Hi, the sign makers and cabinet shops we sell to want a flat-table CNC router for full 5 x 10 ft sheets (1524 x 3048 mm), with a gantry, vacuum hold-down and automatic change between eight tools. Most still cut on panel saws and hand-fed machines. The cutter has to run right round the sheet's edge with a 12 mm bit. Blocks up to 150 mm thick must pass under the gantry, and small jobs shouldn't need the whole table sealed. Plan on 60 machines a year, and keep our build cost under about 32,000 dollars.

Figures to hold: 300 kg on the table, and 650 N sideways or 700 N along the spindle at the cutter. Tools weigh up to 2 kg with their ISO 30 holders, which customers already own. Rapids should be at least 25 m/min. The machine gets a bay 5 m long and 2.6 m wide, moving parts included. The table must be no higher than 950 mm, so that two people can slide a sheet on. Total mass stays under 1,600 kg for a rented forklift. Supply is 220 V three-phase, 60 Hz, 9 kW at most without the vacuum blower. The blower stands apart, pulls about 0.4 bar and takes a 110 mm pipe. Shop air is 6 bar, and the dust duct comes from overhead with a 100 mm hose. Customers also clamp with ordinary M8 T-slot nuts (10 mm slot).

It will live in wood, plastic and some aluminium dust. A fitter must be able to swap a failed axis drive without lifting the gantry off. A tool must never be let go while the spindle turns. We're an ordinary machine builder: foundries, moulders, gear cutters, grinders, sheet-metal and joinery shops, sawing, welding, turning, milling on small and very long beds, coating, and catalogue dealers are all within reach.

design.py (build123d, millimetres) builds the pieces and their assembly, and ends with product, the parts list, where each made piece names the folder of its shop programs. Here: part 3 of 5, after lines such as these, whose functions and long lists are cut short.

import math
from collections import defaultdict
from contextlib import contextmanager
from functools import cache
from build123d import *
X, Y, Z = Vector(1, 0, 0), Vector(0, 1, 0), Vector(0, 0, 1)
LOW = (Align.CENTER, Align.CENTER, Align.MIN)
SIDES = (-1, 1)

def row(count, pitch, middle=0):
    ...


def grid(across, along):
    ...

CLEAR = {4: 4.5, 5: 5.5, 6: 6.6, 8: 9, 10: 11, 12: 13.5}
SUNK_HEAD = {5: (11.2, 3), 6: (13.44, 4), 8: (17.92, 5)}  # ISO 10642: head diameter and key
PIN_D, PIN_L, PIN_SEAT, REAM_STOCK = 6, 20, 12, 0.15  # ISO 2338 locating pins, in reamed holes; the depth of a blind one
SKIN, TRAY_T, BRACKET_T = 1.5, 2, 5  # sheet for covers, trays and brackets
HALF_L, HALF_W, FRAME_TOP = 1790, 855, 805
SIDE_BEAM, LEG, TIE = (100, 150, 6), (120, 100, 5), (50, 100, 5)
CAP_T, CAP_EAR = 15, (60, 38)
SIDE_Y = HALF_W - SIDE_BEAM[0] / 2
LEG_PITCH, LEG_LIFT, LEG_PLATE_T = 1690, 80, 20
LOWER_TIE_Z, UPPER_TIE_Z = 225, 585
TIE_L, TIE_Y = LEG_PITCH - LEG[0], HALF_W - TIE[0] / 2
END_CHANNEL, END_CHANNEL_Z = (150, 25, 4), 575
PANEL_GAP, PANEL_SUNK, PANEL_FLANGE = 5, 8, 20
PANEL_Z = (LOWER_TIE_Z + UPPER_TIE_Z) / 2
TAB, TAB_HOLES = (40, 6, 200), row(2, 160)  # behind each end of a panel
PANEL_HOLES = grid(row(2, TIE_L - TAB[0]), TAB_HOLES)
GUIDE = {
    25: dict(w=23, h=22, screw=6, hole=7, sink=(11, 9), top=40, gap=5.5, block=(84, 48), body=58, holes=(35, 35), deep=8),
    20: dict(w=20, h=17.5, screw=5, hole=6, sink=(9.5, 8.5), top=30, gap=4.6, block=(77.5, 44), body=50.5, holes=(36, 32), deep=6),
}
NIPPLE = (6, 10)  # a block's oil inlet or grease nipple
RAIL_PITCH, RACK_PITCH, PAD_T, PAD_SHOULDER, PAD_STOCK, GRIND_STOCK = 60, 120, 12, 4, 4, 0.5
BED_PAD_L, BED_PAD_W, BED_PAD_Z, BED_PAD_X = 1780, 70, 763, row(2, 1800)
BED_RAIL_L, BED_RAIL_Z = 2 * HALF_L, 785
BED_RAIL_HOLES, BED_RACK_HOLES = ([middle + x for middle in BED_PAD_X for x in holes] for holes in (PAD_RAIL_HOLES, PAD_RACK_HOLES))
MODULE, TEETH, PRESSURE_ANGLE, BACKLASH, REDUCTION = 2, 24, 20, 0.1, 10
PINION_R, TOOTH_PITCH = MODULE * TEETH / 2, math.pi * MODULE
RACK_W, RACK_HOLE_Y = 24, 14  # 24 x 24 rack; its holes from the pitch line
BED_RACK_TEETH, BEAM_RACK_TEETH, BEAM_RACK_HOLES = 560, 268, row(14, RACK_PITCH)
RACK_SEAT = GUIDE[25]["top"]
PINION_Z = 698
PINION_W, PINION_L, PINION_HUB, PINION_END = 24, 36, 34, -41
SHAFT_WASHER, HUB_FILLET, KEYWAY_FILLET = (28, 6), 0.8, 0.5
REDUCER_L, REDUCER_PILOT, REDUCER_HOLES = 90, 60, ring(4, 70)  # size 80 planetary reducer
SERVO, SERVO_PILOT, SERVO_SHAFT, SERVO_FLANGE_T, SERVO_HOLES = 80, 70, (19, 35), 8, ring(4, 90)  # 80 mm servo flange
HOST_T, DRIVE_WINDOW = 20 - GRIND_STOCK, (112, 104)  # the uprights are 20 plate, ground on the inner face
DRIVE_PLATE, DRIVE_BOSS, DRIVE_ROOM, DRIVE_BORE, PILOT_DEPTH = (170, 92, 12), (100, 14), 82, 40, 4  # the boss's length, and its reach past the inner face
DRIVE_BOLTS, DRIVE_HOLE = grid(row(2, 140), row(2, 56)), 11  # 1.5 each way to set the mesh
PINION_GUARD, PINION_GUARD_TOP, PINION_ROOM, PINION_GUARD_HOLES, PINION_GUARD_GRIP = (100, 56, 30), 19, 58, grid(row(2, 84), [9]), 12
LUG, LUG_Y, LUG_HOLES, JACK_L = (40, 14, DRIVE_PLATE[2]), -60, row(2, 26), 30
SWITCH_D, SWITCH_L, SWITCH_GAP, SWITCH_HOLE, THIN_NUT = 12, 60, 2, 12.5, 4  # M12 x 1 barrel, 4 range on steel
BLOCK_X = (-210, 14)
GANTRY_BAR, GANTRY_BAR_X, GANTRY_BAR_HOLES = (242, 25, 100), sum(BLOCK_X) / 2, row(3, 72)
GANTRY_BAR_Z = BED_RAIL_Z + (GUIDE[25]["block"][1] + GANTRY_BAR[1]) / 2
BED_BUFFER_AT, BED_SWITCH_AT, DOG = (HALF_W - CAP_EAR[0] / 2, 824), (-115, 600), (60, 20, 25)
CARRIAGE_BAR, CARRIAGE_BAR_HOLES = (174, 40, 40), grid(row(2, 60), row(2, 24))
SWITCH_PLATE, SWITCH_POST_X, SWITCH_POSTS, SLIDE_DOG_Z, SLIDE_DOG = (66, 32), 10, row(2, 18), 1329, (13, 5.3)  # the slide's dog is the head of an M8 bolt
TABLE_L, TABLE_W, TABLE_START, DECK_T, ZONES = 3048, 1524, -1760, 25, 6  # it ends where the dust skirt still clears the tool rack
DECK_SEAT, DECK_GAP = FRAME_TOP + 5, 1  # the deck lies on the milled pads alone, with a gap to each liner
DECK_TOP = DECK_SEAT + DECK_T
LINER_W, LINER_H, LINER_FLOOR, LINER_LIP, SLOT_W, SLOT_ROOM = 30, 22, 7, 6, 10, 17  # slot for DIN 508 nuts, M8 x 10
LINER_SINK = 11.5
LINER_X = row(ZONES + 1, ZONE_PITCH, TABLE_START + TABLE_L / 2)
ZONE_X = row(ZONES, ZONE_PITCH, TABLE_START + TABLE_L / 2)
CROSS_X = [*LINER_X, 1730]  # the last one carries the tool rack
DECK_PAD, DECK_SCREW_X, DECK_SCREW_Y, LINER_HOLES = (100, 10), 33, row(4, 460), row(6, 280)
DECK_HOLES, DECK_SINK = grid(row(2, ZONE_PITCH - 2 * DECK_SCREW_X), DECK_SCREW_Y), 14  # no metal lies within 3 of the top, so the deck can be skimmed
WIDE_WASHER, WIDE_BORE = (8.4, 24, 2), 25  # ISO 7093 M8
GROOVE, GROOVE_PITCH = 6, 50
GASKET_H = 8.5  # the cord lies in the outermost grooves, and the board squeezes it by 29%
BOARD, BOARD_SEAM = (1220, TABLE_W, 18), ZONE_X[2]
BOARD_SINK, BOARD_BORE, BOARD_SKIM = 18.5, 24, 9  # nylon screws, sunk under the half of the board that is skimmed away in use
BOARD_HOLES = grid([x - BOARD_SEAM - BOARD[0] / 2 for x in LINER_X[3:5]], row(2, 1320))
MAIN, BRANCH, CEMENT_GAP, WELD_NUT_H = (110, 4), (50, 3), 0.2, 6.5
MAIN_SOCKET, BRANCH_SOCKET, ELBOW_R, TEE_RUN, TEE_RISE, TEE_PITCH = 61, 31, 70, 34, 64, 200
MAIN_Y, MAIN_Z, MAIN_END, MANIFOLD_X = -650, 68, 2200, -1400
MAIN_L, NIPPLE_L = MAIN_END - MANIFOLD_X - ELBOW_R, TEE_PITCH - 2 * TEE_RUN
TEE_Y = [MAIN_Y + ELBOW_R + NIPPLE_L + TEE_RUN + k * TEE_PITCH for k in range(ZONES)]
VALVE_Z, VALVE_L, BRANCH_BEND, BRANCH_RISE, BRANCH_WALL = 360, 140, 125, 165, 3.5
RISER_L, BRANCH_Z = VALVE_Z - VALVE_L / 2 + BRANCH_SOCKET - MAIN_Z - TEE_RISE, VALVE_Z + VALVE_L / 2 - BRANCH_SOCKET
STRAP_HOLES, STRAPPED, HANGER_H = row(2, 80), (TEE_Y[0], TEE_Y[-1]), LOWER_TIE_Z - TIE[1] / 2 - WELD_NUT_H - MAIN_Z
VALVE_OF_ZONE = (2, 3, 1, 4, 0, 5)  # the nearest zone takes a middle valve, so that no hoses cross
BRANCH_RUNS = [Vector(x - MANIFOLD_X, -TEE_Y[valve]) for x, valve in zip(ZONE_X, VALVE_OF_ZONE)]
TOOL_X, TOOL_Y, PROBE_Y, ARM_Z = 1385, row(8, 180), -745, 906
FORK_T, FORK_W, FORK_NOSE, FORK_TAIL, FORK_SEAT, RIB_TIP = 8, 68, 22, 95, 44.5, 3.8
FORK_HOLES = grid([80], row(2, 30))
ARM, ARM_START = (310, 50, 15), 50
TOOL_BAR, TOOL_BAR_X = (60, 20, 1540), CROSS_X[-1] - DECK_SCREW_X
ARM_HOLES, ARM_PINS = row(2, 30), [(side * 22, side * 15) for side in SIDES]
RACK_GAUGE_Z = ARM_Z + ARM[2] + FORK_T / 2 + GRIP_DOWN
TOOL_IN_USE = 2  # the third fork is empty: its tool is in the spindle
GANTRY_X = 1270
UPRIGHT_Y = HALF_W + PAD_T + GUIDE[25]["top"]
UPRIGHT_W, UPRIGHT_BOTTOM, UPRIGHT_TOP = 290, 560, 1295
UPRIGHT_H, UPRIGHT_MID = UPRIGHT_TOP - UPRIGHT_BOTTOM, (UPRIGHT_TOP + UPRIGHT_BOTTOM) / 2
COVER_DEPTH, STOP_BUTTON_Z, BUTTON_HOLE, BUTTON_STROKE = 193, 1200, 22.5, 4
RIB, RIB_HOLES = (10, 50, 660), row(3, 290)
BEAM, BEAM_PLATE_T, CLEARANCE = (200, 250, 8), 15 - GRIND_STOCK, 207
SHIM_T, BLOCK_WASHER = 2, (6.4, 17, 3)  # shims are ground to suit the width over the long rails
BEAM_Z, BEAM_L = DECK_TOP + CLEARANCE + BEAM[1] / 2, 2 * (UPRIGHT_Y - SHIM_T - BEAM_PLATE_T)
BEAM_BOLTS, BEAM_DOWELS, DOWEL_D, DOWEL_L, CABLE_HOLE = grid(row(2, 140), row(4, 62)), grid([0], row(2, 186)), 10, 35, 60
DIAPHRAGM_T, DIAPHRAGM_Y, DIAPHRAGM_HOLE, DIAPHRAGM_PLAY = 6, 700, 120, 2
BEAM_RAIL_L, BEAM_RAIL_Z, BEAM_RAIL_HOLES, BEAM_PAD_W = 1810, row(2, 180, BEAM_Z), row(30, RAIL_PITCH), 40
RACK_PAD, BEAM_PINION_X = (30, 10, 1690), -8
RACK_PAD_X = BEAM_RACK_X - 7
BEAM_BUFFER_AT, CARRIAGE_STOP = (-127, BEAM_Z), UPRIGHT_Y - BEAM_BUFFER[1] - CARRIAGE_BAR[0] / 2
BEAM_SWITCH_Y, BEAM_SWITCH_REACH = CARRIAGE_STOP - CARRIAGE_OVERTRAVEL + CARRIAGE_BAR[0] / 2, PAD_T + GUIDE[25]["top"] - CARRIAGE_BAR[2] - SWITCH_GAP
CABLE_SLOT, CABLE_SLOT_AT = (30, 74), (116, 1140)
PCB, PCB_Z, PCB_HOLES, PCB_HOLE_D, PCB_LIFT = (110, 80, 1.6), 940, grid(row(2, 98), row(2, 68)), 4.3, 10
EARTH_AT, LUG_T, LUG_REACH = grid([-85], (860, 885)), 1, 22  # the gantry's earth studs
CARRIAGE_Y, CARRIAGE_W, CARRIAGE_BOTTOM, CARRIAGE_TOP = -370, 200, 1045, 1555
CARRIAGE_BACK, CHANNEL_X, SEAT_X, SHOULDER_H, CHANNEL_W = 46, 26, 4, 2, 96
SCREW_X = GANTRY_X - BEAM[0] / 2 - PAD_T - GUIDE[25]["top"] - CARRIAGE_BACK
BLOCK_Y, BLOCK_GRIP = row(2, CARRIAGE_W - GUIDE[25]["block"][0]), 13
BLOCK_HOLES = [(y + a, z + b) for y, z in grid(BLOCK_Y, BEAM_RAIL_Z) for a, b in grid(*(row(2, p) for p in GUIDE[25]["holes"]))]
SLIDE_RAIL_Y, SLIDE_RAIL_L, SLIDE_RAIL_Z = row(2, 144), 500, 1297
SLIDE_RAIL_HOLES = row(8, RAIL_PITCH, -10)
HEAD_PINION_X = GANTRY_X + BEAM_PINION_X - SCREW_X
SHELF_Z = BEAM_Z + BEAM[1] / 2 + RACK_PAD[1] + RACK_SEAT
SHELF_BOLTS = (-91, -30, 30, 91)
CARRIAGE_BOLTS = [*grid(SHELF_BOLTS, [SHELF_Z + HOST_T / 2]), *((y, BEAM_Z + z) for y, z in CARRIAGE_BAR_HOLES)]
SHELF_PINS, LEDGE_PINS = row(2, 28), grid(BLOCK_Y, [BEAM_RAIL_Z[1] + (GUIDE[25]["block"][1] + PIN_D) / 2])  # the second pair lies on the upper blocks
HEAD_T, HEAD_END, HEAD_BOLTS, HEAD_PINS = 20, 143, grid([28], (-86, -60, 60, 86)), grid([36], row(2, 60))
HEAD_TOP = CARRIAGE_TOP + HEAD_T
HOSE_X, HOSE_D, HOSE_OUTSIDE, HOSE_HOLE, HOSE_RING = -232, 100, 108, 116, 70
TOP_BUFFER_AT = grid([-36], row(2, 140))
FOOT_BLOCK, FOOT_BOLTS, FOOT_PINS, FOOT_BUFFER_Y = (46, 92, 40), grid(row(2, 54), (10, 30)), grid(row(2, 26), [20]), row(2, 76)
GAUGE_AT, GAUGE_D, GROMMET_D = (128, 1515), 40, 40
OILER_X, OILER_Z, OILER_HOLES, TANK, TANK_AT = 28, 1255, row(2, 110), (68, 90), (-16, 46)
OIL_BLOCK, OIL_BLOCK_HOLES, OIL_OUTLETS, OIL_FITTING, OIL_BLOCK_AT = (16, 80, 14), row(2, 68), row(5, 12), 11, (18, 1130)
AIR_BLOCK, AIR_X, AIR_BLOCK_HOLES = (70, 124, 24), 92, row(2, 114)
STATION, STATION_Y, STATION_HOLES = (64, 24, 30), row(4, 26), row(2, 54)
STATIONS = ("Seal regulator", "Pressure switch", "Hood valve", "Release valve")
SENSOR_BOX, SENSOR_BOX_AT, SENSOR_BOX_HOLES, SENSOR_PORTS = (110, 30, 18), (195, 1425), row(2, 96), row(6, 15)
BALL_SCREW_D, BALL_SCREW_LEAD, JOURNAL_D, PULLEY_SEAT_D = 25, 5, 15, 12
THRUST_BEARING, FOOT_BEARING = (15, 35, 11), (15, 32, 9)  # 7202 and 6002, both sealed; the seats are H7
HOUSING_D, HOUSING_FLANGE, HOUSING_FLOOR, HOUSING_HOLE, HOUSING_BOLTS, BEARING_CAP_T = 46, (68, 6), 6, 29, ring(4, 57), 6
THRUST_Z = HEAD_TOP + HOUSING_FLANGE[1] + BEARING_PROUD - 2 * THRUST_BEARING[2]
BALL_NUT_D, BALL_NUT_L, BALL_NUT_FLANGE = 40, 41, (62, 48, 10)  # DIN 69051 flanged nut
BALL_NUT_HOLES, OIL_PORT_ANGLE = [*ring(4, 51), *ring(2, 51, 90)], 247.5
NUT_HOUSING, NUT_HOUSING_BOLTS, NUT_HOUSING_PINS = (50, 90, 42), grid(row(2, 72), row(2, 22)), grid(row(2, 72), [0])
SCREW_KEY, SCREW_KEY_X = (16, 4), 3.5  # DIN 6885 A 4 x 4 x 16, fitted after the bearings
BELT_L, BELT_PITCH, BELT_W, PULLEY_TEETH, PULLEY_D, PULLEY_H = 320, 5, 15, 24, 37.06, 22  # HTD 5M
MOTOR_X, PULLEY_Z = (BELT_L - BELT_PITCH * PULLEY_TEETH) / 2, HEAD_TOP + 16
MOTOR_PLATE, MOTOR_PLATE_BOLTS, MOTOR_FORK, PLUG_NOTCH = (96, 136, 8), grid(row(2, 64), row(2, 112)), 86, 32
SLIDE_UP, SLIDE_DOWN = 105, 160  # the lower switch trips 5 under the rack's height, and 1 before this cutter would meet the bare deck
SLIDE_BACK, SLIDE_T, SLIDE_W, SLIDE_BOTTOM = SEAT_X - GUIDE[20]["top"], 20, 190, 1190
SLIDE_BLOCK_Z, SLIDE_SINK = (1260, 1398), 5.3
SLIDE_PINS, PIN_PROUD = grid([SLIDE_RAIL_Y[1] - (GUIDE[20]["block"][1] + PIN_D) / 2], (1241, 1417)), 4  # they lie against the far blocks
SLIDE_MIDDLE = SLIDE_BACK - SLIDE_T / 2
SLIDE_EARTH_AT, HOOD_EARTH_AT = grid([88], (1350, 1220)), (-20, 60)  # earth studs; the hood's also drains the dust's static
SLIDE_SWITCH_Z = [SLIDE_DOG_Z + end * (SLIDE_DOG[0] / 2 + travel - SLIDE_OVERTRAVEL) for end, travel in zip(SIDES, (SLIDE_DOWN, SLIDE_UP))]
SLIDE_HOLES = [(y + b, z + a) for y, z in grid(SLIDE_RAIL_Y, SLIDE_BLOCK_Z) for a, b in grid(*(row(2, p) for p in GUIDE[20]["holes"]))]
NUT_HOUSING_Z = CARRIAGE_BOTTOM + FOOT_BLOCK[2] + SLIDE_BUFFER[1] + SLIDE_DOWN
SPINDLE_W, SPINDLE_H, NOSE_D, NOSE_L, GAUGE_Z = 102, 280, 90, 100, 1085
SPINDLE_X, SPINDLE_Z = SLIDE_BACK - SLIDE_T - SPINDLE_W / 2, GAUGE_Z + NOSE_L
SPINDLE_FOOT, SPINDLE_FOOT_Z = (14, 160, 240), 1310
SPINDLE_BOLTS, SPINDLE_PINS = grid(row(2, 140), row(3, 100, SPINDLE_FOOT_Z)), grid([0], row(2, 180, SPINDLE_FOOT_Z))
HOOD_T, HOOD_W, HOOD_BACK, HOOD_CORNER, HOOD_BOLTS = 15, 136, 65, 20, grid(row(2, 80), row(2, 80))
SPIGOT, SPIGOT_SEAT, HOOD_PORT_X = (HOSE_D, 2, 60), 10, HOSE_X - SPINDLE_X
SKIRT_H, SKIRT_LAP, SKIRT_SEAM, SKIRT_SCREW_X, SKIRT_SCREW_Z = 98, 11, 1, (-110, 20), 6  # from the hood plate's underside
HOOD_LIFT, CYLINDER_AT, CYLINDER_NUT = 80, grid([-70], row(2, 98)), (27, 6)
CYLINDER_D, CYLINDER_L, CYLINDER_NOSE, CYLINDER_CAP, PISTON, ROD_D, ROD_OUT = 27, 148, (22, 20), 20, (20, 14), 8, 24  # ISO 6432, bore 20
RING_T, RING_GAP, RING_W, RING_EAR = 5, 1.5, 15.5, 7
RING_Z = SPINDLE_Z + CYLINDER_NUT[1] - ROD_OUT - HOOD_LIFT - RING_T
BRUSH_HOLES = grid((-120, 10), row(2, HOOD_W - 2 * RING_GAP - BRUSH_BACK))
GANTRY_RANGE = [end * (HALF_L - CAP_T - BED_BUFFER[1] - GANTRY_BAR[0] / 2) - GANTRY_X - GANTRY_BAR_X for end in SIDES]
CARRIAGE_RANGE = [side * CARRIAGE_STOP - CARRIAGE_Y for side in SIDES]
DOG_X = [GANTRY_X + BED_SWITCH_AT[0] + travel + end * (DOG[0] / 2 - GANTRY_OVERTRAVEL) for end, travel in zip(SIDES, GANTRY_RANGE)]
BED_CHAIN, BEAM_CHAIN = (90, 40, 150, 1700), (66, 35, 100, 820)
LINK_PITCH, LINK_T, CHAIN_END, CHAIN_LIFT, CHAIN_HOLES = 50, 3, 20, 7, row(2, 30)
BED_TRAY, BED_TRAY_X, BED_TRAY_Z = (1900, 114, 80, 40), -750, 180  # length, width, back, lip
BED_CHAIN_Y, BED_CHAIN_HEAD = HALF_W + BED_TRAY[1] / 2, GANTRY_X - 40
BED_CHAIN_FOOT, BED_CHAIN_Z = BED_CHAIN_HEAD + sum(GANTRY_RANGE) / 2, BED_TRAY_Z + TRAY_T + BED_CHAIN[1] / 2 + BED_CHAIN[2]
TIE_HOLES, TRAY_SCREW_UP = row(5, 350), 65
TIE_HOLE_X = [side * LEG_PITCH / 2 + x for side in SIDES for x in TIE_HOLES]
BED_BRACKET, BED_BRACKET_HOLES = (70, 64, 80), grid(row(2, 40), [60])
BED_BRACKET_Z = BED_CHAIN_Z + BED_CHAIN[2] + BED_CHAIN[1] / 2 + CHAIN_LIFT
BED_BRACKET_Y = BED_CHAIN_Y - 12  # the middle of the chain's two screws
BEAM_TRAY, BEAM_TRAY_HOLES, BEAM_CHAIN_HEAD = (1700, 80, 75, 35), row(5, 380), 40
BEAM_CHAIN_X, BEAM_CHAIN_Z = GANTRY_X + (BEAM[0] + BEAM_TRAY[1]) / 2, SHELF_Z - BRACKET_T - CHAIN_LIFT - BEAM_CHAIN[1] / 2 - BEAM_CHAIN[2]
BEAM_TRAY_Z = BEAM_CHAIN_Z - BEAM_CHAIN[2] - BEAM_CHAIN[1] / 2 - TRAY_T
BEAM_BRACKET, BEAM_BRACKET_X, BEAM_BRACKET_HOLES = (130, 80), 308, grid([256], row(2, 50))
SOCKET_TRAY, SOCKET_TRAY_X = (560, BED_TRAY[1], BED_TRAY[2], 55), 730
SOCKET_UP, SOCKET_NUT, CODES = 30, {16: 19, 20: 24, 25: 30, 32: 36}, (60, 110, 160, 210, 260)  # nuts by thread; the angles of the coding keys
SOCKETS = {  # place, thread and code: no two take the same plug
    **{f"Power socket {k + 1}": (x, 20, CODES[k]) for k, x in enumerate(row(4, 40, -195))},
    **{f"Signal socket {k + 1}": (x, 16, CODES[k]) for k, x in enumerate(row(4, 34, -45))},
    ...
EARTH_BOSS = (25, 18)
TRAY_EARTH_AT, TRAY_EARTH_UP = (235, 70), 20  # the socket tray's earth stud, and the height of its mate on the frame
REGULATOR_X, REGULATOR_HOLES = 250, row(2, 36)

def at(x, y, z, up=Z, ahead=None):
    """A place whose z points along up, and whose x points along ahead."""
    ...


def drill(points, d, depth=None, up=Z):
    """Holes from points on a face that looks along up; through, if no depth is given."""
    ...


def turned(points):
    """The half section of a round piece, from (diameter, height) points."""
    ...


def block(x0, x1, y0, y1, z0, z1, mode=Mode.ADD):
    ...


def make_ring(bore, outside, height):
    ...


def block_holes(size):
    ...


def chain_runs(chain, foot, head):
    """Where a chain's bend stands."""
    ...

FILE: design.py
def make_oil_distributor():
    """It lies on z = 0 with y up; its metering outlets stand on +x."""
    width, _, height = OIL_BLOCK
    with BuildPart() as part:
        Box(*OIL_BLOCK, align=LOW)
        with Locations(*(at(width / 2, y, height / 2, X) for y in OIL_OUTLETS)):
            Cylinder(NIPPLE[0] / 2, OIL_FITTING, align=LOW)
        drill(grid([0], OIL_BLOCK_HOLES), CLEAR[4])
    return part.part


def make_slot_grommet():
    width, length = CABLE_SLOT
    with BuildPart() as part:
        for grow, z, depth, mode in ((0, 0, -HOST_T, Mode.ADD), (3, 0, 2, Mode.ADD), (-4, 2, -HOST_T - 2, Mode.SUBTRACT)):
            with BuildSketch(Plane.XY.offset(z)):
                SlotOverall(length + grow, width + grow)
            extrude(amount=depth, mode=mode)
    return part.part


def make_gauge():
    with BuildPart() as part:
        revolve(turned([(0, -22), (GAUGE_D, -22), (GAUGE_D, 0), (GAUGE_D + 8, 0), (GAUGE_D + 8, 5), (GAUGE_D - 4, 5), (GAUGE_D - 4, 3), (0, 3)]))
    return part.part


def make_gauge_ring():
    return make_ring(GAUGE_D, GAUGE_D + 8, 6)


def make_grommet():
    d = GROMMET_D
    with BuildPart() as part:
        revolve(turned([(d - 4, -2), (d + 2, -2), (d + 4, 0), (d, 0), (d, SKIN), (d + 6, SKIN), (d + 6, SKIN + 2), (d - 4, SKIN + 2)]))
    return part.part


def make_oiler():
    """A hand pump on top of its tank; its flange lies on z = 0, with y up."""
    with BuildPart() as part:
        block(-10, 10, OILER_HOLES[0] - 10, OILER_HOLES[1] + 10, 0, 6)
        block(-22, 10, -22, 22, 0, 14)
        with Locations(at(TANK_AT[0], -TANK[1] / 2, TANK_AT[1], Y)):
            Cylinder(TANK[0] / 2, TANK[1], align=LOW)
            Cylinder(9, TANK[1] + 20, align=LOW)
        fillet(part.edges().filter_by(GeomType.CIRCLE).filter_by(lambda edge: edge.radius > 30 and edge.is_closed), 10)
        drill(grid([0], OILER_HOLES), CLEAR[5], 7)
    return part.part


# ---- Where each copy goes, on which body, and in which order
# All screws on the gantry and the head, but those of covers, are set with medium thread locker.

places, bodies, joins, order, cables = defaultdict(list), defaultdict(list), [], [], []
joints, couples, stops, drives = [], [], [], []
benches = [order]


def listed(vector):
    return [round(v, 6) for v in vector]


def new(piece, body, place):
    places[piece].append(place)
    bodies[body].append(f"{piece}-{len(places[piece])}")
    return bodies[body][-1]


def step(copies, way, travel):
    """way is a direction, or a list of moves from the copies' place outward."""
    how = {"path": [listed(move) for move in way]} if isinstance(way, list) else {"from": listed(way), "travel": travel}
    benches[-1].append({"put": copies, **(how if benches[-1] else {})})
    return copies


def put(piece, body, where, way, travel=150):
    """One step of the assembly: the copy, or copies that don't touch each other, come in from way."""
    if isinstance(where, Location):
        return step([new(piece, body, where)], way, travel)[0]
    return step([new(piece, body, place) for place in where], way, travel)


def screw(piece, body, place, points, z=0, up=Z, travel=None):
    """Screws, nuts or washers at points of place, each along its own axis."""
    where = [place * at(*(p if len(p) == 3 else (*p, z)), up) for p in points]
    length = piece.partition("x")[2]
    return put(piece, body, where, Plane(where[0]).z_dir, travel or (int(length) if length.isdigit() else 20) + 2)


@contextmanager
def bench(name, way, travel):
    """What is put inside is built aside, and then comes in as one."""
    benches.append([])
    yield
    order.append({"group": name, "steps": benches.pop()})
    step(["@" + name], way, travel)


def join(kind, copies, *hosts):
    joins.extend([copy, host, kind] for copy in ([copies] if isinstance(copies, str) else copies) for host in hosts)


def joint(name, kind, parent, place, **more):
    plane = Plane(place)
    joints.append({"name": name, "type": kind, "on": parent, "moves": name, "at": listed(plane.origin), "axis": listed(plane.z_dir), **more})


def pins(body, place, points, host, proud=PIN_L / 2):
    """Locating pins, pressed into host at points of its face, which is z = 0 of place."""
    join("press", screw("Pin", body, place, points, proud - PIN_L, travel=PIN_L + 5), host)


def guide(size, name, host, rider, place, blocks, holes, bolt, push, outward=False):
    """A profile rail with two blocks, whose nipples face each other or outward; the blocks are pushed along to reach the screws under them."""
    rail, seat = new(f"{name} rail", host, place), GUIDE[size]["h"] - GUIDE[size]["sink"][1]
    turns = (180, 0) if outward else (0, 180)
    riders = [new(f"{name} block", rider, place * Pos(x, 0, 0) * Rot(0, 0, turn)) for x, turn in zip(blocks, turns)]
    step([rail, *riders], Plane(place).z_dir, 150)
    covered = [h for h in holes if any(abs(h - x) < GUIDE[size]["block"][0] / 2 + NIPPLE[1] + 6 for x in blocks)]
    screw(bolt, host, place, [(h, 0) for h in holes if h not in covered], seat, travel=40)
    screw(bolt, host, place, grid(covered, [0]), seat, travel=40)
    benches[-1][-1]["aside"] = {copy: listed(Plane(place).x_dir * push) for copy in riders}
    return riders


def limit(body, place, reach, wall=None):
    """A limit switch whose face is at place, reach in front of a wall: clamped there by two nuts, or screwed in from the front and locked by one."""
    back = Plane(place).z_dir
    put("Limit switch", body, place, back if wall else -back, SWITCH_L + 10)
    put("Switch nut", body, place * Pos(0, 0, reach - THIN_NUT), -back, SWITCH_L)
    if wall:
        put("Switch nut", body, place * Pos(0, 0, reach + wall), back, SWITCH_L)


def build_frame():
    cross, frames = [], {}
    for side in SIDES:
        out = Y * side
        with bench(f"{'near' if side < 0 else 'far'} side", out, 200):
            beam = put("Side beam", "base", Pos(0, side * SIDE_Y, FRAME_TOP - SIDE_BEAM[1] / 2), out)
            legs = put("Leg", "base", [Pos(x, side * SIDE_Y, LEG_LIFT + LEG_PLATE_T) for x in row(3, LEG_PITCH)], -Z)
            join("weld", legs, beam)
            for leg, x in zip(legs, row(3, LEG_PITCH)):
                join("weld", put("Leg plate", "base", Pos(x, side * SIDE_Y, LEG_LIFT), -Z), leg)
            lower = []
            for k, x in enumerate(row(2, LEG_PITCH)):
                upper = put("Side tie", "base", Pos(x, side * TIE_Y, UPPER_TIE_Z), out)
                join("weld", upper, *legs[k:k + 2])
                join("weld", put("Switch dog", "base", at(DOG_X[k], side * HALF_W, BED_SWITCH_AT[1], out), out), upper)
                lower.append(put("Side tie" if side < 0 else "Tray tie", "base", Pos(x, side * TIE_Y, LOWER_TIE_Z), out))
                join("weld", lower[k], *legs[k:k + 2])
                for end, leg in zip(SIDES, legs[k:k + 2]):
                    gusset = at(x + end * TIE_L / 2, side * TIE_Y, LOWER_TIE_Z - TIE[1] / 2, Y * -end, X * -end)
                    join("weld", put("Gusset", "base", gusset, out), leg, lower[k])
                    tab = at(x + end * (TIE_L - TAB[0]) / 2, side * (HALF_W - PANEL_SUNK - SKIN), PANEL_Z, -out, Z)
                    join("weld", put("Panel tab", "base", tab, out), leg)
            for end in SIDES:
                join("weld", put("Beam cap", "base", at(end * (HALF_L - CAP_T / 2), side * HALF_W, FRAME_TOP, X * side, out), X * end), beam)
            join("weld", put("Bed pad", "base", [at(x, side * HALF_W, BED_PAD_Z, out, X * -side) for x in BED_PAD_X], out), beam)
            if side > 0:
                join("weld", put("Earth boss", "base", EARTH_TERMINAL * Pos(0, 0, -EARTH_BOSS[1]), out), lower[1])
        frames[side] = beam, legs, lower
        if side < 0:
            cross = put("Cross member", "base", [at(x, 0, DECK_SEAT - DECK_PAD[1] - TIE[1] / 2, Z, Y) for x in CROSS_X], Y)
            ties = put("Cross tie", "base", [at(x, 0, LOWER_TIE_Z, Z, Y) for x in row(3, LEG_PITCH)], Y)
            bar = put("Valve bar", "base", at(MANIFOLD_X + (BRANCH[0] + TIE[0]) / 2, 0, LOWER_TIE_Z, Z, Y), Y)
    for beam, legs, lower in frames.values():
        join("weld", cross, beam)
        join("weld", bar, lower[0])
        for copy, leg in zip(ties, legs):
            join("weld", copy, leg)
    for member, x in zip(cross, CROSS_X):
        join("weld", put("Deck pad", "base", at(x, 0, DECK_SEAT - DECK_PAD[1], Z, Y), Z), member)
    for copy, x in zip(ties[1:], (0, LEG_PITCH)):
        join("weld", put("Weld nut", "base", Pos(x, MAIN_Y, MAIN_Z + HANGER_H), -Z, 30), copy)
    for end in SIDES:
        channel = put("End channel", "base", at(end * (LEG_PITCH + LEG[0] / 2 + END_CHANNEL[1]), 0, END_CHANNEL_Z, X * -end, Y), X * end)
        join("weld", channel, *(legs[end + 1] for _, legs, _ in frames.values()))
    for k, (x, y) in enumerate(grid(row(3, LEG_PITCH), row(2, 2 * SIDE_Y))):
        with bench(f"foot {k + 1}", -Z, 80):
            put("Levelling foot", "base", Pos(x, y, 0), Z)
            put("Nut M20", "base", Pos(x, y, LEG_LIFT - 18), Z, 80)

def build_vacuum():
    hangers = put("Pipe hanger", "base", [Pos(x, MAIN_Y, MAIN_Z) for x in (0, LEG_PITCH)], -Z, 30)
    last = put("Vacuum main", "base", at(MANIFOLD_X + ELBOW_R, MAIN_Y, MAIN_Z, X), X, MAIN_L)
    join("clamp", hangers, last)
    for piece, place, way in (
        ("Elbow", Pos(MANIFOLD_X, MAIN_Y, MAIN_Z), -X),
        *(pair for y in TEE_Y for pair in (("Nipple", at(MANIFOLD_X, y - TEE_RUN - NIPPLE_L, MAIN_Z, Y), Y), ("Tee", Pos(MANIFOLD_X, y, MAIN_Z), Y))),
        ("Pipe plug", at(MANIFOLD_X, TEE_Y[-1] + TEE_RUN, MAIN_Z, Y), Y),
    ):
        join("glue", last, last := put(piece, "base", place, way, 80))
    for k, y in enumerate(TEE_Y):
        riser = put("Riser", "base", Pos(MANIFOLD_X, y, MAIN_Z + TEE_RISE), Z, 200)
        name, place, shut = f"valve {k + 1}", at(MANIFOLD_X, y, VALVE_Z, Z, -X), 90 * (y == TEE_Y[VALVE_OF_ZONE[-1]])
        body, ball = step([new("Valve body", "base", place), new("Valve ball", name, place * Rot(shut, 0, 0))], Z, 60)
        join("glue", riser, f"Tee-{k + 1}", body)
        joint(name, "hinge", "base", place * at(0, 0, 0, X), range=[-shut, 90 - shut], holds_by=[ball, body])
        stops.extend({"joint": name, "at": angle - shut, "between": [ball, body]} for angle in (0, 90))
    for y in STRAPPED:
        place = at(MANIFOLD_X, y, LOWER_TIE_Z, -X, Y)
        way = [-X * 140, Z * FRAME_TOP]
        join("clamp", put("Pipe strap", "base", place, way), f"Riser-{TEE_Y.index(y) + 1}")
        put("Button screw M5x8", "base", [place * Pos(x, 0, 2 - BRANCH[0] / 2) for x in STRAP_HOLES], way)
    for zone, (valve, run) in enumerate(zip(VALVE_OF_ZONE, BRANCH_RUNS)):
        hose = new(f"Zone {zone + 1} hose", "base", at(MANIFOLD_X, TEE_Y[valve], BRANCH_Z, Z, run))
        order.append({"put": [hose], "in_place": "threaded"})
        join("glue", hose, f"Valve body-{valve + 1}", f"Deck panel-{zone + 1}")


def build_bed_guides():
    for side in SIDES:
        out = Y * side
        place = at(0, side * (HALF_W + PAD_T), BED_RAIL_Z, out, X)
        guide(25, "Bed", "base", "gantry", place, [GANTRY_X + x for x in BLOCK_X], BED_RAIL_HOLES, "Screw M6x20", -400, outward=True)
        rack = at(0, side * (HALF_W + PAD_T), PINION_Z + PINION_R, out, X * -side)
        put("Bed rack", "base", rack, out)
        screw("Screw M6x25", "base", rack, grid(BED_RACK_HOLES, [RACK_HOLE_Y]), RACK_W - 6)
        for end, travel in zip(SIDES, GANTRY_RANGE):
            buffer = put("Bed buffer", "base", at(end * (HALF_L - CAP_T), side * BED_BUFFER_AT[0], BED_BUFFER_AT[1], X * -end), X * -end, 30)
            stops.append({"joint": "gantry", "at": travel, "between": [f"Gantry bar-{1 + (side > 0)}", buffer]})
    joint("gantry", "slide", "base", at(GANTRY_X, 0, BED_RAIL_Z, X), range=GANTRY_RANGE)


def build_table():
    for x in LINER_X:
        place = at(x, 0, DECK_SEAT, Z, Y)
        put("Slot liner", "base", place, Z)
        screw("Sunk screw M5x16", "base", place, grid(LINER_HOLES, [0]), LINER_FLOOR - (LINER_SINK - SUNK_HEAD[5][0]) / 2, travel=40)
    for x in ZONE_X:
        place = Pos(x, 0, DECK_SEAT)
        panel = put("Deck panel", "base", place, Z)
        screw("Wide washer", "base", place, DECK_HOLES, DECK_T - DECK_SINK)
        screw("Screw M8x25", "base", place, DECK_HOLES, DECK_T - DECK_SINK + WIDE_WASHER[2], travel=40)
        sunk = (GASKET_H - GROOVE) / 2 if x != ZONE_X[-1] else 0  # the last zone lies bare, and its valve is shut
        join("press", put("Zone gasket", "base", place * Pos(0, 0, DECK_T - GROOVE - sunk), Z, 30), panel)
    for end in SIDES:
        board = at(BOARD_SEAM + end * BOARD[0] / 2, 0, DECK_TOP, Z, X * end)
        for side in SIDES:
            nuts = [board * Pos(x, y, LINER_H - LINER_LIP - DECK_T) for x, y in BOARD_HOLES if y * end * side > 0]
            put("T-nut", "base", nuts, Y * side, 400)
        put("Spoilboard", "base", board, Z)
        screw("Nylon screw M8x25", "base", board, BOARD_HOLES, BOARD[2] - BOARD_SKIM - (BOARD_SINK - SUNK_HEAD[8][0]) / 2, travel=40)
    join("glue", "Spoilboard-1", "Spoilboard-2")


def build_panels():
    for side, x in grid(SIDES, row(2, LEG_PITCH)):
        panel = at(x, side * (HALF_W - PANEL_SUNK), PANEL_Z, Y * -side)
        put("Side panel", "base", panel, Y * side)
        screw("Button screw M5x8", "base", panel, PANEL_HOLES, up=-Z)


def build_tool_rack():
    bar = at(TOOL_BAR_X, 0, ARM_Z - TOOL_BAR[1], Z, Y)
    put("Tool post", "base", [Pos(TOOL_BAR_X, y, DECK_SEAT) for y in DECK_SCREW_Y], Z)
    host = put("Tool bar", "base", bar, Z)
    screw("Wide washer", "base", bar, grid(DECK_SCREW_Y, [0]), TOOL_BAR[1])
    screw("Screw M8x110", "base", bar, grid(DECK_SCREW_Y, [0]), TOOL_BAR[1] + WIDE_WASHER[2])
    arms = [PROBE_Y, *TOOL_Y]
    pins("base", Pos(TOOL_BAR_X, 0, ARM_Z), [(x, arm + y) for arm in arms for x, y in ARM_PINS], host)
    put("Tool arm", "base", [Pos(TOOL_X, y, ARM_Z) for y in arms], Z)
    screw("Screw M6x30", "base", Pos(TOOL_BAR_X, 0, ARM_Z), grid(ARM_HOLES, arms), ARM[2])
    forks = put("Tool fork", "base", [Pos(TOOL_X, y, ARM_Z + ARM[2]) for y in TOOL_Y], Z)
    put("Probe", "base", Pos(TOOL_X, PROBE_Y, ARM_Z + ARM[2]), Z)
    for piece, z in (("Washer M5", FORK_T), ("Screw M5x20", FORK_T + 1)):
        screw(piece, "base", Pos(TOOL_X, 0, ARM_Z + ARM[2]), [(x, y + b) for y in arms for x, b in FORK_HOLES], z)
    for fork, y in zip(forks, TOOL_Y):
        if y != TOOL_Y[TOOL_IN_USE]:
            join("snap", put("Tool", "base", Pos(TOOL_X, y, RACK_GAUGE_Z), -X, 55), fork)


def build_rack_drive(name, host, axis, place, rack, along, sense):
    """One reducer and pinion go in through the window as a unit, are jacked into mesh and bolted, and take their servo. along: the pinion's place on the rack."""
    out, toward = Plane(place).z_dir, Plane(place).y_dir
    wheel, rotor = f"{name} pinion", f"{name} rotor"
    turn = place * Rot(0, 0, 90 + math.degrees(along / PINION_R))
    face, back = -DRIVE_BOSS[1], HOST_T + DRIVE_PLATE[2]
    with bench(f"{name} drive", out, 100):
        put("Drive plate", host, place, out)
        unit = step([new("Reducer case", host, place), new("Reducer output", wheel, turn), new("Reducer input", rotor, place)], out, 90)
        screw("Screw M6x16", host, place, REDUCER_HOLES, face + 6.5, -Z, 40)
        pinion = put("Pinion", wheel, turn * Pos(0, 0, PINION_END), -out, 50)
        put("Shaft washer", wheel, turn * at(0, 0, PINION_END, -Z), -out, 20)
        screw("Sunk screw M6x16", wheel, turn, [(0, 0)], PINION_END - SHAFT_WASHER[1], -Z)
        put("Pinion guard", host, place * Pos(0, 0, face), -out, 50)
        screw("Screw M5x20", host, place, PINION_GUARD_HOLES, face - PINION_GUARD_GRIP, -Z, 45)
    lug = place * Pos(0, LUG_Y, HOST_T)
    with bench(f"{name} jack", out, 40):
        put("Jack lug", host, lug, out)
        put("Jack screw", host, place * at(0, -DRIVE_PLATE[1] / 2 - JACK_L, HOST_T + LUG[2] / 2, -Y), -toward, JACK_L + 2)
        put("Thin nut M6", host, lug * at(0, -LUG[1] / 2, LUG[2] / 2, -Y), -toward, JACK_L)
    screw("Screw M5x25", host, lug, grid(LUG_HOLES, [0]), LUG[2])
    screw("Wide washer", host, place, DRIVE_BOLTS, back)
    screw("Screw M8x30", host, place, DRIVE_BOLTS, back + WIDE_WASHER[2])
    flange = place * Pos(0, 0, REDUCER_L)
    motor = step([new("Servo case", host, flange), new("Servo rotor", rotor, flange)], out, 60)
    screw("Screw M6x20", host, flange, SERVO_HOLES, SERVO_FLANGE_T, travel=110)
    joint(wheel, "hinge", host, place)
    joint(rotor, "hinge", host, flange)
    couples.append({"follows": wheel, "drive": axis, "ratio": sense * math.degrees(1 / PINION_R), "between": [pinion, rack]})
    couples.append({"follows": rotor, "drive": wheel, "ratio": REDUCTION, "between": [unit[2], unit[1]], "unit": True})
    return motor


def build_upright(side):
    out, name = Y * side, "near" if side < 0 else "far"
    origin = Pos(GANTRY_X, side * UPRIGHT_Y, PINION_Z)
    with bench(f"{name} upright", out, 150):
        plate = put(f"{name.title()} upright", "gantry", origin, out)
        for end in SIDES:
            rib = at(GANTRY_X + end * (UPRIGHT_W / 2 - SKIN), side * (UPRIGHT_Y + HOST_T + RIB[1] / 2), UPRIGHT_MID, X * -end, Z)
            join("weld", put("Upright rib", "gantry", rib, out), plate)
        bar = at(GANTRY_X + GANTRY_BAR_X, side * (UPRIGHT_Y - GANTRY_BAR[2]), GANTRY_BAR_Z, out, X)
        put("Gantry bar", "gantry", bar, -out)
        screw("Screw M10x35", "gantry", bar, grid(GANTRY_BAR_HOLES, [0]), GANTRY_BAR[2] + HOST_T)
        sensing = HALF_W + DOG[2] + SWITCH_GAP  # each side homes on its own switch, which squares the gantry
        limit("gantry", at(GANTRY_X + BED_SWITCH_AT[0], side * sensing, BED_SWITCH_AT[1], out), UPRIGHT_Y - sensing, HOST_T)
        if side > 0:
            slot = at(GANTRY_X + CABLE_SLOT_AT[0], UPRIGHT_Y + HOST_T, CABLE_SLOT_AT[1], out, Z)
            join("press", put("Slot grommet", "gantry", slot, out, 30), plate)
    face = at(GANTRY_X, side * (UPRIGHT_Y + HOST_T), BED_RAIL_Z, out, X)
    for piece, z in (("Block washer", 0), ("Screw M6x30", BLOCK_WASHER[2])):
        screw(piece, "gantry", face, [(x + a, b) for x in BLOCK_X for a, b in block_holes(25)], z)
    return build_rack_drive(name, "gantry", "gantry", origin * at(0, 0, 0, out, X * -side), f"Bed rack-{1 + (side > 0)}", -side * GANTRY_X, -side)


def build_beam():
    middle, front = Pos(GANTRY_X, 0, BEAM_Z), GANTRY_X - BEAM[0] / 2
    with bench("beam", Z, 300):
        beam = put("Beam", "gantry", middle, Z)
        for side in SIDES:
            join("weld", put("Diaphragm", "gantry", middle * at(0, side * DIAPHRAGM_Y, -DIAPHRAGM_PLAY / 2, Y * side), Y * side), beam)
            join("weld", put("Beam plate", "gantry", middle * at(0, side * BEAM_L / 2, 0, Y * side), Y * side), beam)
        join("weld", put("Beam pad", "gantry", [at(front, 0, z, -X, Y) for z in BEAM_RAIL_Z], -X), beam)
        join("weld", put("Rack pad", "gantry", at(GANTRY_X + RACK_PAD_X, 0, BEAM_Z + BEAM[1] / 2, Z, Y), Z), beam)
        for side in SIDES:
            put("Beam shim", "gantry", middle * at(0, side * (UPRIGHT_Y - SHIM_T), 0, Y * side), Y * side)
    for side in SIDES:
        face = middle * at(0, side * (UPRIGHT_Y + HOST_T), 0, Y * side)
        join("press", screw("Dowel", "gantry", face, BEAM_DOWELS, -DOWEL_L, travel=40), f"Beam plate-{1 + (side > 0)}")
        screw("Screw M12x35", "gantry", face, BEAM_BOLTS)
        limit("gantry", at(front - BEAM_SWITCH_REACH, side * BEAM_SWITCH_Y, BEAM_Z, X), BEAM_SWITCH_REACH)
    riders = [CARRIAGE_Y + y for y in BLOCK_Y]
    for z in BEAM_RAIL_Z:
        guide(25, "Beam", "gantry", "carriage", at(front - PAD_T, 0, z, -X, Y), riders, BEAM_RAIL_HOLES, "Screw M6x20", 300)
    rack = at(GANTRY_X + BEAM_PINION_X - PINION_R, 0, SHELF_Z - RACK_SEAT, Z, Y)
    put("Beam rack", "gantry", rack, Z)
    screw("Screw M6x25", "gantry", rack, grid(BEAM_RACK_HOLES, [RACK_HOLE_Y]), RACK_W - 6)
    for side, travel in zip(SIDES, CARRIAGE_RANGE):
        buffer = put("Beam buffer", "gantry", at(GANTRY_X + BEAM_BUFFER_AT[0], side * UPRIGHT_Y, BEAM_BUFFER_AT[1], Y * -side), Y * -side, 10)
        stops.append({"joint": "carriage", "at": travel, "between": ["Carriage bar-1", buffer]})
    joint("carriage", "slide", "gantry", at(SCREW_X + CARRIAGE_BACK, CARRIAGE_Y, BEAM_Z, Y), range=CARRIAGE_RANGE)


HEAD = Pos(SCREW_X, CARRIAGE_Y, 0)
MANIFOLD = HEAD * Pos(AIR_X, 0, SHELF_Z + HOST_T)
SENSOR_PLACE = HEAD * at(SENSOR_BOX_AT[0], CARRIAGE_W / 2 + SKIN, SENSOR_BOX_AT[1], Y)
CARRIAGE_OIL = HEAD * at(OIL_BLOCK_AT[0], -CARRIAGE_W / 2, OIL_BLOCK_AT[1], -Y)
SLIDE_OIL = HEAD * at(SLIDE_MIDDLE, -SLIDE_W / 2, SLIDE_DOG_Z, -Y)
SLIDE_SENSING = SLIDE_W / 2 + SLIDE_DOG[1] + SWITCH_GAP
CYLINDERS = [HEAD * Pos(SPINDLE_X + x, y, SPINDLE_Z + CYLINDER_NUT[1]) for x, y in CYLINDER_AT]
REED_PLACE = CYLINDERS[1] * at(0, 0, CYLINDER_CAP + HOOD_LIFT + PISTON[1] / 2, Z, -X)


def build_carriage():
    seats = [(CARRIAGE_BACK - BLOCK_GRIP, y, z) for y, z in CARRIAGE_BOLTS]
    with bench("carriage plate", -X, 150):
        plate = put("Carriage plate", "carriage", HEAD * Pos(0, 0, CARRIAGE_BOTTOM), -X)
        pins("carriage", HEAD * at(CARRIAGE_BACK, 0, 0, X, Y), LEDGE_PINS, plate, PIN_D)
        pins("carriage", HEAD * Pos(0, 0, CARRIAGE_TOP), HEAD_PINS, plate)
        put("Carriage bar", "carriage", HEAD * at(CARRIAGE_BACK + CARRIAGE_BAR[2], 0, BEAM_Z, -X, Y), X)
        screw("Screw M6x30", "carriage", HEAD, seats[len(SHELF_BOLTS):], up=-X, travel=70)
    screw("Screw M6x20", "carriage", HEAD, [(CARRIAGE_BACK - BLOCK_GRIP, y, z) for y, z in BLOCK_HOLES], up=-X, travel=60)
    with bench("shelf", X, 300):
        shelf = put("Shelf", "carriage", HEAD * Pos(0, 0, SHELF_Z), Z)
        pins("carriage", HEAD * at(CARRIAGE_BACK, 0, SHELF_Z + HOST_T / 2, -X, Y), grid(SHELF_PINS, [0]), shelf)
        put("Beam bracket", "carriage", HEAD * Pos(BEAM_BRACKET_X, 0, SHELF_Z - BRACKET_T), -Z)
        screw("Button screw M5x16", "carriage", HEAD, BEAM_BRACKET_HOLES, SHELF_Z - BRACKET_T, -Z)
        put("Air manifold", "carriage", MANIFOLD, Z)
        screw("Screw M5x35", "carriage", MANIFOLD, grid([0], AIR_BLOCK_HOLES), AIR_BLOCK[2])
        for piece, y in zip(STATIONS, STATION_Y):
            put(piece, "carriage", MANIFOLD * Pos(0, y, AIR_BLOCK[2]), Z, 50)
        screw("Screw M4x16", "carriage", MANIFOLD, grid(STATION_HOLES, STATION_Y), AIR_BLOCK[2] + 8, travel=40)
    screw("Screw M6x30", "carriage", HEAD, seats[:len(SHELF_BOLTS)], up=-X, travel=70)
    motor = build_rack_drive("cross", "carriage", "carriage", HEAD * at(HEAD_PINION_X, 0, SHELF_Z, Z, Y), "Beam rack-1", CARRIAGE_Y, 1)
    for y in SLIDE_RAIL_Y:
        place = HEAD * at(SEAT_X, y, SLIDE_RAIL_Z, -X, Z)
        guide(20, "Slide", "carriage", "slide", place, [z - SLIDE_RAIL_Z for z in SLIDE_BLOCK_Z], SLIDE_RAIL_HOLES, "Screw M5x20", -80)
    return motor


def bearing(name, place, way):
    return step([new(f"{name} outer ring", "carriage", place), new(f"{name} inner ring", "ball screw", place)], way, 70)


def build_slide_drive():
    foot_top = CARRIAGE_BOTTOM + FOOT_BLOCK[2]
    with bench("foot block", -X, 100):
        foot = put("Foot block", "carriage", HEAD * Pos(0, 0, CARRIAGE_BOTTOM), Z)
        pins("carriage", HEAD * at(CHANNEL_X, 0, CARRIAGE_BOTTOM, X, Y), FOOT_PINS, foot)
        lower = screw("Slide buffer", "carriage", HEAD, grid([0], FOOT_BUFFER_Y), foot_top)
    screw("Screw M6x50", "carriage", HEAD, [(CHANNEL_X - FOOT_BLOCK[0] + 10, y, CARRIAGE_BOTTOM + z) for y, z in FOOT_BOLTS], up=-X, travel=70)
    nut = HEAD * Pos(0, 0, NUT_HOUSING_Z + NUT_HOUSING[2])
    with bench("ball screw", Z, 550):
        housing = put("Nut housing", "slide", HEAD * Pos(0, 0, NUT_HOUSING_Z), Z)
        pins("slide", HEAD * at(SLIDE_BACK, 0, NUT_HOUSING_Z + NUT_HOUSING[2] / 2, -X, Y), NUT_HOUSING_PINS, housing)
        shaft, ball_nut = step([new("Ball screw", "ball screw", HEAD * Pos(0, 0, THRUST_Z)), new("Ball nut", "slide", nut)], Z, 250)
        screw("Screw M6x20", "slide", nut, BALL_NUT_HOLES, BALL_NUT_FLANGE[2])
        join("press", bearing("Foot bearing", HEAD * Pos(0, 0, foot_top - FOOT_BEARING[2]), -Z)[1], shaft)
    flange = HEAD * at(MOTOR_X, 0, HEAD_TOP, -Z, Y)
    with bench("head plate", Z, 250):
        put("Head plate", "carriage", HEAD * Pos(0, 0, CARRIAGE_TOP), Z)
        upper = screw("Slide buffer", "carriage", HEAD, TOP_BUFFER_AT, CARRIAGE_TOP, -Z)
        with bench("Z motor", X, 150):
            put("Motor plate", "carriage", HEAD * Pos(MOTOR_X, 0, HEAD_TOP), Z)
            motor = step([new("Brake servo case", "carriage", flange), new("Brake servo rotor", "slide rotor", flange)], -Z, 60)
            screw("Screw M6x16", "carriage", flange, SERVO_HOLES, SERVO_FLANGE_T, travel=150)
        bolts = HEAD * Pos(MOTOR_X, 0, HEAD_TOP + MOTOR_PLATE[2])
        screw("Washer M6", "carriage", bolts, MOTOR_PLATE_BOLTS)
        screw("Screw M6x20", "carriage", bolts, MOTOR_PLATE_BOLTS, 1.6)
    screw("Screw M8x25", "carriage", HEAD, HEAD_BOLTS, HEAD_TOP - 9, travel=40)
    put("Bearing housing", "carriage", HEAD * Pos(0, 0, HEAD_TOP), Z, 80)
    for k in range(2):  # ground as a pair for back to back, so that the locknut and the cap clamp them to their set preload
        bearing("Thrust bearing", HEAD * Pos(0, 0, THRUST_Z + k * THRUST_BEARING[2]), Z)
    top = HEAD * Pos(0, 0, THRUST_Z + 2 * THRUST_BEARING[2])
    put("Locknut", "ball screw", top, Z, 60)
    put("Bearing cap", "carriage", top, Z, 60)
    screw("Screw M5x20", "carriage", top, HOUSING_BOLTS, BEARING_CAP_T)
    put("Screw key", "ball screw", HEAD * at(SCREW_KEY_X, 0, PULLEY_Z + PULLEY_H / 2, X, Z), X, 10)
    pulleys = []
    for piece, body, place, bore in (("Screw pulley", "ball screw", HEAD * Pos(0, 0, PULLEY_Z), PULLEY_SEAT_D),
        ("Motor pulley", "slide rotor", HEAD * at(MOTOR_X, 0, PULLEY_Z, Z, Y), SERVO_SHAFT[0])):
        pulleys.append(put(piece, body, place, Z, 50))
        screw("Set screw", body, place, [(-bore / 2 - 6, 0, PULLEY_H / 2)], up=-X)
    belt = new("Belt", "carriage", HEAD * Pos(0, 0, PULLEY_Z + PULLEY_H / 2))
    order.append({"put": [belt], "in_place": "wound"})  # it is endless, and is slipped over the pulleys with the motor slid in
    joint("slide", "slide", "carriage", HEAD * Pos(SLIDE_BACK, 0, SLIDE_BOTTOM), range=[-SLIDE_DOWN, SLIDE_UP])
    joint("ball screw", "hinge", "carriage", HEAD * Pos(0, 0, THRUST_Z))
    joint("slide rotor", "hinge", "carriage", HEAD * Pos(MOTOR_X, 0, HEAD_TOP))
    couples.append({"follows": "ball screw", "drive": "slide", "ratio": -360 / BALL_SCREW_LEAD, "between": [shaft, ball_nut], "unit": True})
    couples.append({"follows": "slide rotor", "drive": "ball screw", "between": pulleys[::-1], "belt": belt})
    stops.append({"joint": "slide", "at": -SLIDE_DOWN, "between": [housing, lower[0]]})
    stops.append({"joint": "slide", "at": SLIDE_UP, "between": ["Slide plate-1", upper[0]]})
    return motor


def oil_distributor(body, place):
    put("Oil distributor", body, place, -Y, 30)
    screw("Screw M4x20", body, place, grid([0], OIL_BLOCK_HOLES), OIL_BLOCK[2])


def build_hood():
    hood, ring = HEAD * Pos(SPINDLE_X, 0, SPINDLE_Z - HOOD_T), HEAD * Pos(SPINDLE_X, 0, RING_Z)
    with bench("hood plate", -Z, 250):
        plate = put("Hood plate", "slide", hood, Z)
        spigot = put("Hose spigot", "slide", hood * Pos(HOOD_PORT_X, 0, HOOD_T - SPIGOT_SEAT), Z, 30)
        cylinders = []
        for k, place in enumerate(CYLINDERS):
            with bench(f"cylinder {k + 1}", Z, 130):
                cylinders.append(step([new("Cylinder barrel", "slide", place), new("Piston rod", "hood", place)], Z, 0))
                put("Cylinder nut", "slide", place * Pos(0, 0, -CYLINDER_NUT[1]), -Z, 130)
        join("clamp", put("Reed switch", "slide", REED_PLACE, Z, 80), cylinders[1][0])
    screw("Screw M5x20", "slide", hood, HOOD_BOLTS, 5.5, -Z, 150)
    with bench("brush", -Z, 150):
        put("Brush ring", "hood", ring, Z)
        put("Brush", "hood", ring, -Z, 30)
        screw("Button screw M4x12", "hood", ring, BRUSH_HOLES, RING_T)
    screw("Screw M4x16", "hood", ring, CYLINDER_AT, up=-Z, travel=100)
    put("Hood skirt", "slide", hood, -Z, 220)
    for side in SIDES:
        screw("Button screw M4x8", "slide", hood, [(x, side * (HOOD_W / 2 + SKIN), SKIRT_SCREW_Z) for x in SKIRT_SCREW_X], up=Y * side)
    join("glue", spigot, plate)
    joint("hood", "slide", "slide", CYLINDERS[0], range=[0, HOOD_LIFT])
    stops.extend({"joint": "hood", "at": lift, "between": cylinders[0][::-1]} for lift in (0, HOOD_LIFT))
    return spigot, cylinders


def build_slide():
    front = SLIDE_BACK - SLIDE_T
    with bench("slide plate", -X, 150):
        plate = put("Slide plate", "slide", HEAD * Pos(SLIDE_BACK, 0, SLIDE_BOTTOM), -X)
        pins("slide", HEAD * at(SLIDE_BACK, 0, 0, X, Y), SLIDE_PINS, plate, PIN_PROUD)
        screw("Bolt M8x16", "slide", HEAD, [(SLIDE_MIDDLE, SLIDE_W / 2, SLIDE_DOG_Z)], up=Y)
        oil_distributor("slide", SLIDE_OIL)
    screw("Screw M5x20", "slide", HEAD, [(front + SLIDE_SINK, y, z) for y, z in SLIDE_HOLES], up=-X, travel=30)
    screw("Screw M6x25", "slide", HEAD, [(front + 7, y, NUT_HOUSING_Z + NUT_HOUSING[2] / 2 + z) for y, z in NUT_HOUSING_BOLTS], up=-X, travel=35)
    for z in SLIDE_SWITCH_Z:
        mount, posts = HEAD * at(SLIDE_MIDDLE, CARRIAGE_W / 2, z, Y), grid([SWITCH_POST_X - SLIDE_MIDDLE], SWITCH_POSTS)
        screw("Board spacer", "carriage", mount, posts)
        with bench(f"slide switch {round(z)}", Y, 60):
            put("Switch plate", "carriage", mount * Pos(0, 0, PCB_LIFT), Y)
            limit("carriage", HEAD * at(SLIDE_MIDDLE, SLIDE_SENSING, z, Y), CARRIAGE_W / 2 + PCB_LIFT - SLIDE_SENSING, BRACKET_T)
        screw("Button screw M4x12", "carriage", mount, posts, PCB_LIFT + BRACKET_T)
    gauge = HEAD * Pos(SPINDLE_X, 0, GAUGE_Z)
    with bench("spindle", -X, 350):
        body, box, shaft = step([new("Spindle body", "slide", gauge), new("Spindle box", "slide", gauge), new("Spindle shaft", "spindle", gauge)], Z, 0)
        pins("slide", HEAD * at(front, 0, 0, X, Y), SPINDLE_PINS, body)
        spigot, cylinders = build_hood()
        join("clamp", put("Tool", "spindle", gauge, -Z, 160), shaft)  # the spring drawbar pulls the stud, and the taper grips
    screw("Screw M8x30", "slide", HEAD, [(front - SPINDLE_FOOT[0], y, z) for y, z in SPINDLE_BOLTS], up=-X, travel=300)
    join("clamp", put("Hose cuff", "slide", HEAD * Pos(HOSE_X, 0, SPINDLE_Z + 8), Z, 50), spigot)
    joint("spindle", "hinge", "slide", gauge)
    return [body, shaft], cylinders

def build_cable_ways():
    for piece, x, holes in (("Bed tray", BED_TRAY_X, TIE_HOLE_X[:6]), ("Socket tray", SOCKET_TRAY_X, TIE_HOLE_X[6:8])):
        put(piece, "base", Pos(x, HALF_W, BED_TRAY_Z), Y)
        screw("Button screw M5x8", "base", Pos(), [(h, HALF_W + TRAY_T, BED_TRAY_Z + TRAY_SCREW_UP) for h in holes], up=Y)
    lip = at(SOCKET_TRAY_X, HALF_W + SOCKET_TRAY[1], BED_TRAY_Z + SOCKET_UP, Y, X)
    for piece, (x, d, _) in SOCKETS.items():
        screw(piece, "base", lip, [(x, 0)], travel=40)
        screw(f"Socket nut M{d}", "base", lip, [(x, 0)], -TRAY_T, -Z, 40)
    put("Air regulator", "base", lip * Pos(REGULATOR_X, 0, 0) * Rot(0, 0, 180), Y)
    screw("Button screw M5x10", "base", lip, [(REGULATOR_X + x, 0) for x in REGULATOR_HOLES], -TRAY_T, -Z)
    beam_tray = at(GANTRY_X + BEAM[0] / 2, 0, BEAM_TRAY_Z, Z, -Y)
    put("Beam tray", "gantry", beam_tray, X)
    screw("Button screw M5x10", "gantry", beam_tray, [(x, TRAY_T, TRAY_SCREW_UP) for x in BEAM_TRAY_HOLES], up=Y)
    bracket = Pos(BED_CHAIN_HEAD - CHAIN_END, UPRIGHT_Y + HOST_T, BED_BRACKET_Z)
    put("Bed bracket", "gantry", bracket, Y)
    screw("Screw M6x16", "gantry", bracket, [(x, BRACKET_T, z) for x, z in BED_BRACKET_HOLES], up=Y)
    for name, (body, stud) in EARTH_STUDS.items():
        put("Lock washer", body, stud, Plane(stud).z_dir, 20)
        put("Earth lug", body, stud * Pos(0, 0, LUG_T), Plane(stud).z_dir, 20)
        screw(f"Button screw M5x{12 if name == 'tray' else 10}", body, stud, [(0, 0)], 2 * LUG_T)
    screw("Nylon nut M5", *EARTH_STUDS["tray"], [(0, 0)], -TRAY_T, -Z)
    put("Lock washer M8", "base", EARTH_TERMINAL, Y, 20)
    put("Main earth lug", "base", EARTH_TERMINAL * Pos(0, 0, LUG_T), Y, 20)
    screw("Bolt M8x16", "base", EARTH_TERMINAL, [(0, 0)], 2 * LUG_T)
    for piece, fixed, moving, chain, place, ends, offset in CHAINS:
        bend, lower, upper = chain_runs(chain, *ends)
        place, floor = place * Pos(bend, 0, 0), chain[2] + chain[1] / 2
        links, end = new(piece, fixed, place), new(f"{piece} end", moving, place * Pos(upper - CHAIN_END, 0, chain[2]))
        order.append({"put": [links, end], "in_place": "threaded"})  # it is unrolled into its tray
        screw("Button screw M5x12", fixed, place, [(lower - CHAIN_END, offset + y) for y in CHAIN_HOLES], LINK_T - floor)
        screw("Nylon nut M5", fixed, place, [(lower - CHAIN_END, offset + y) for y in CHAIN_HOLES], -floor - TRAY_T, -Z)
        screw("Button screw M5x8", moving, place, [(upper - CHAIN_END, offset + y) for y in CHAIN_HOLES], floor + CHAIN_LIFT - LINK_T, -Z)


CHAINS = [
    ("Bed chain", "base", "gantry", BED_CHAIN, Pos(0, BED_CHAIN_Y, BED_CHAIN_Z), (BED_CHAIN_FOOT, BED_CHAIN_HEAD), BED_BRACKET_Y - BED_CHAIN_Y),
    ("Beam chain", "gantry", "carriage", BEAM_CHAIN, at(BEAM_CHAIN_X, 0, BEAM_CHAIN_Z, Z, Y), (BEAM_CHAIN_HEAD, CARRIAGE_Y + BEAM_CHAIN_HEAD), 0),
]
EARTH_STUDS = {
    "bond": ("base", at(TIE_HOLE_X[8], HALF_W, BED_TRAY_Z + TRAY_SCREW_UP, Y, -X)),
    "to tray": ("base", at(TIE_HOLE_X[8], HALF_W, BED_TRAY_Z + TRAY_EARTH_UP, Y, -X)),
    "tray": ("base", Pos(SOCKET_TRAY_X, HALF_W, BED_TRAY_Z) * Pos(*TRAY_EARTH_AT, TRAY_T)),
    **{name: ("gantry", at(GANTRY_X + x, UPRIGHT_Y + HOST_T, z, Y, X)) for name, (x, z) in zip(("gantry", "to slide"), EARTH_AT)},
    **{name: ("slide", HEAD * at(SLIDE_BACK - SLIDE_T, y, z, -X, -Z)) for name, (y, z) in zip(("slide", "to hood"), SLIDE_EARTH_AT)},
    "hood": ("slide", HEAD * Pos(SPINDLE_X, 0, 0) * at(*HOOD_EARTH_AT, SPINDLE_Z, Z, Y)),
}
EARTH_TERMINAL = at(TIE_HOLE_X[9], HALF_W + EARTH_BOSS[1], BED_TRAY_Z + TRAY_SCREW_UP, Y, -Z)
BOARD_PLACE = at(GANTRY_X, UPRIGHT_Y + HOST_T, PCB_Z, Y, -X)


def build_upright_covers():
    screw("Board spacer", "gantry", BOARD_PLACE, PCB_HOLES)
    put("Junction board", "gantry", BOARD_PLACE * Pos(0, 0, PCB_LIFT), Y)
    screw("Button screw M4x8", "gantry", BOARD_PLACE, PCB_HOLES, PCB_LIFT + PCB[2])
    for side in SIDES:
        out, name = Y * side, "near" if side < 0 else "far"
        cover = at(GANTRY_X, side * (UPRIGHT_Y + HOST_T + COVER_DEPTH), UPRIGHT_MID, -out, X * side)
        button = cover * at(0, STOP_BUTTON_Z - UPRIGHT_MID, 0, -Z)
        with bench(f"{name} cover", out, 220):
            put("Upright cover", "gantry", cover, out)
            bezel, mushroom = step([new("Stop bezel", "gantry", button), new("Stop button", f"{name} stop", button)], out, 30)
            contacts = put("Contact block", "gantry", button * Pos(0, 0, -SKIN), -out, 200)
        joint(f"{name} stop", "slide", "gantry", button, range=[-BUTTON_STROKE, 0], holds_by=[mushroom, bezel])
        stops.extend({"joint": f"{name} stop", "at": depth, "between": [mushroom, copy]} for depth, copy in ((0, bezel), (-BUTTON_STROKE, contacts)))
        for end in SIDES:
            screw("Button screw M5x10", "gantry", cover, [(end * UPRIGHT_W / 2, y, COVER_DEPTH - RIB[1] / 2) for y in RIB_HOLES], up=X * end)
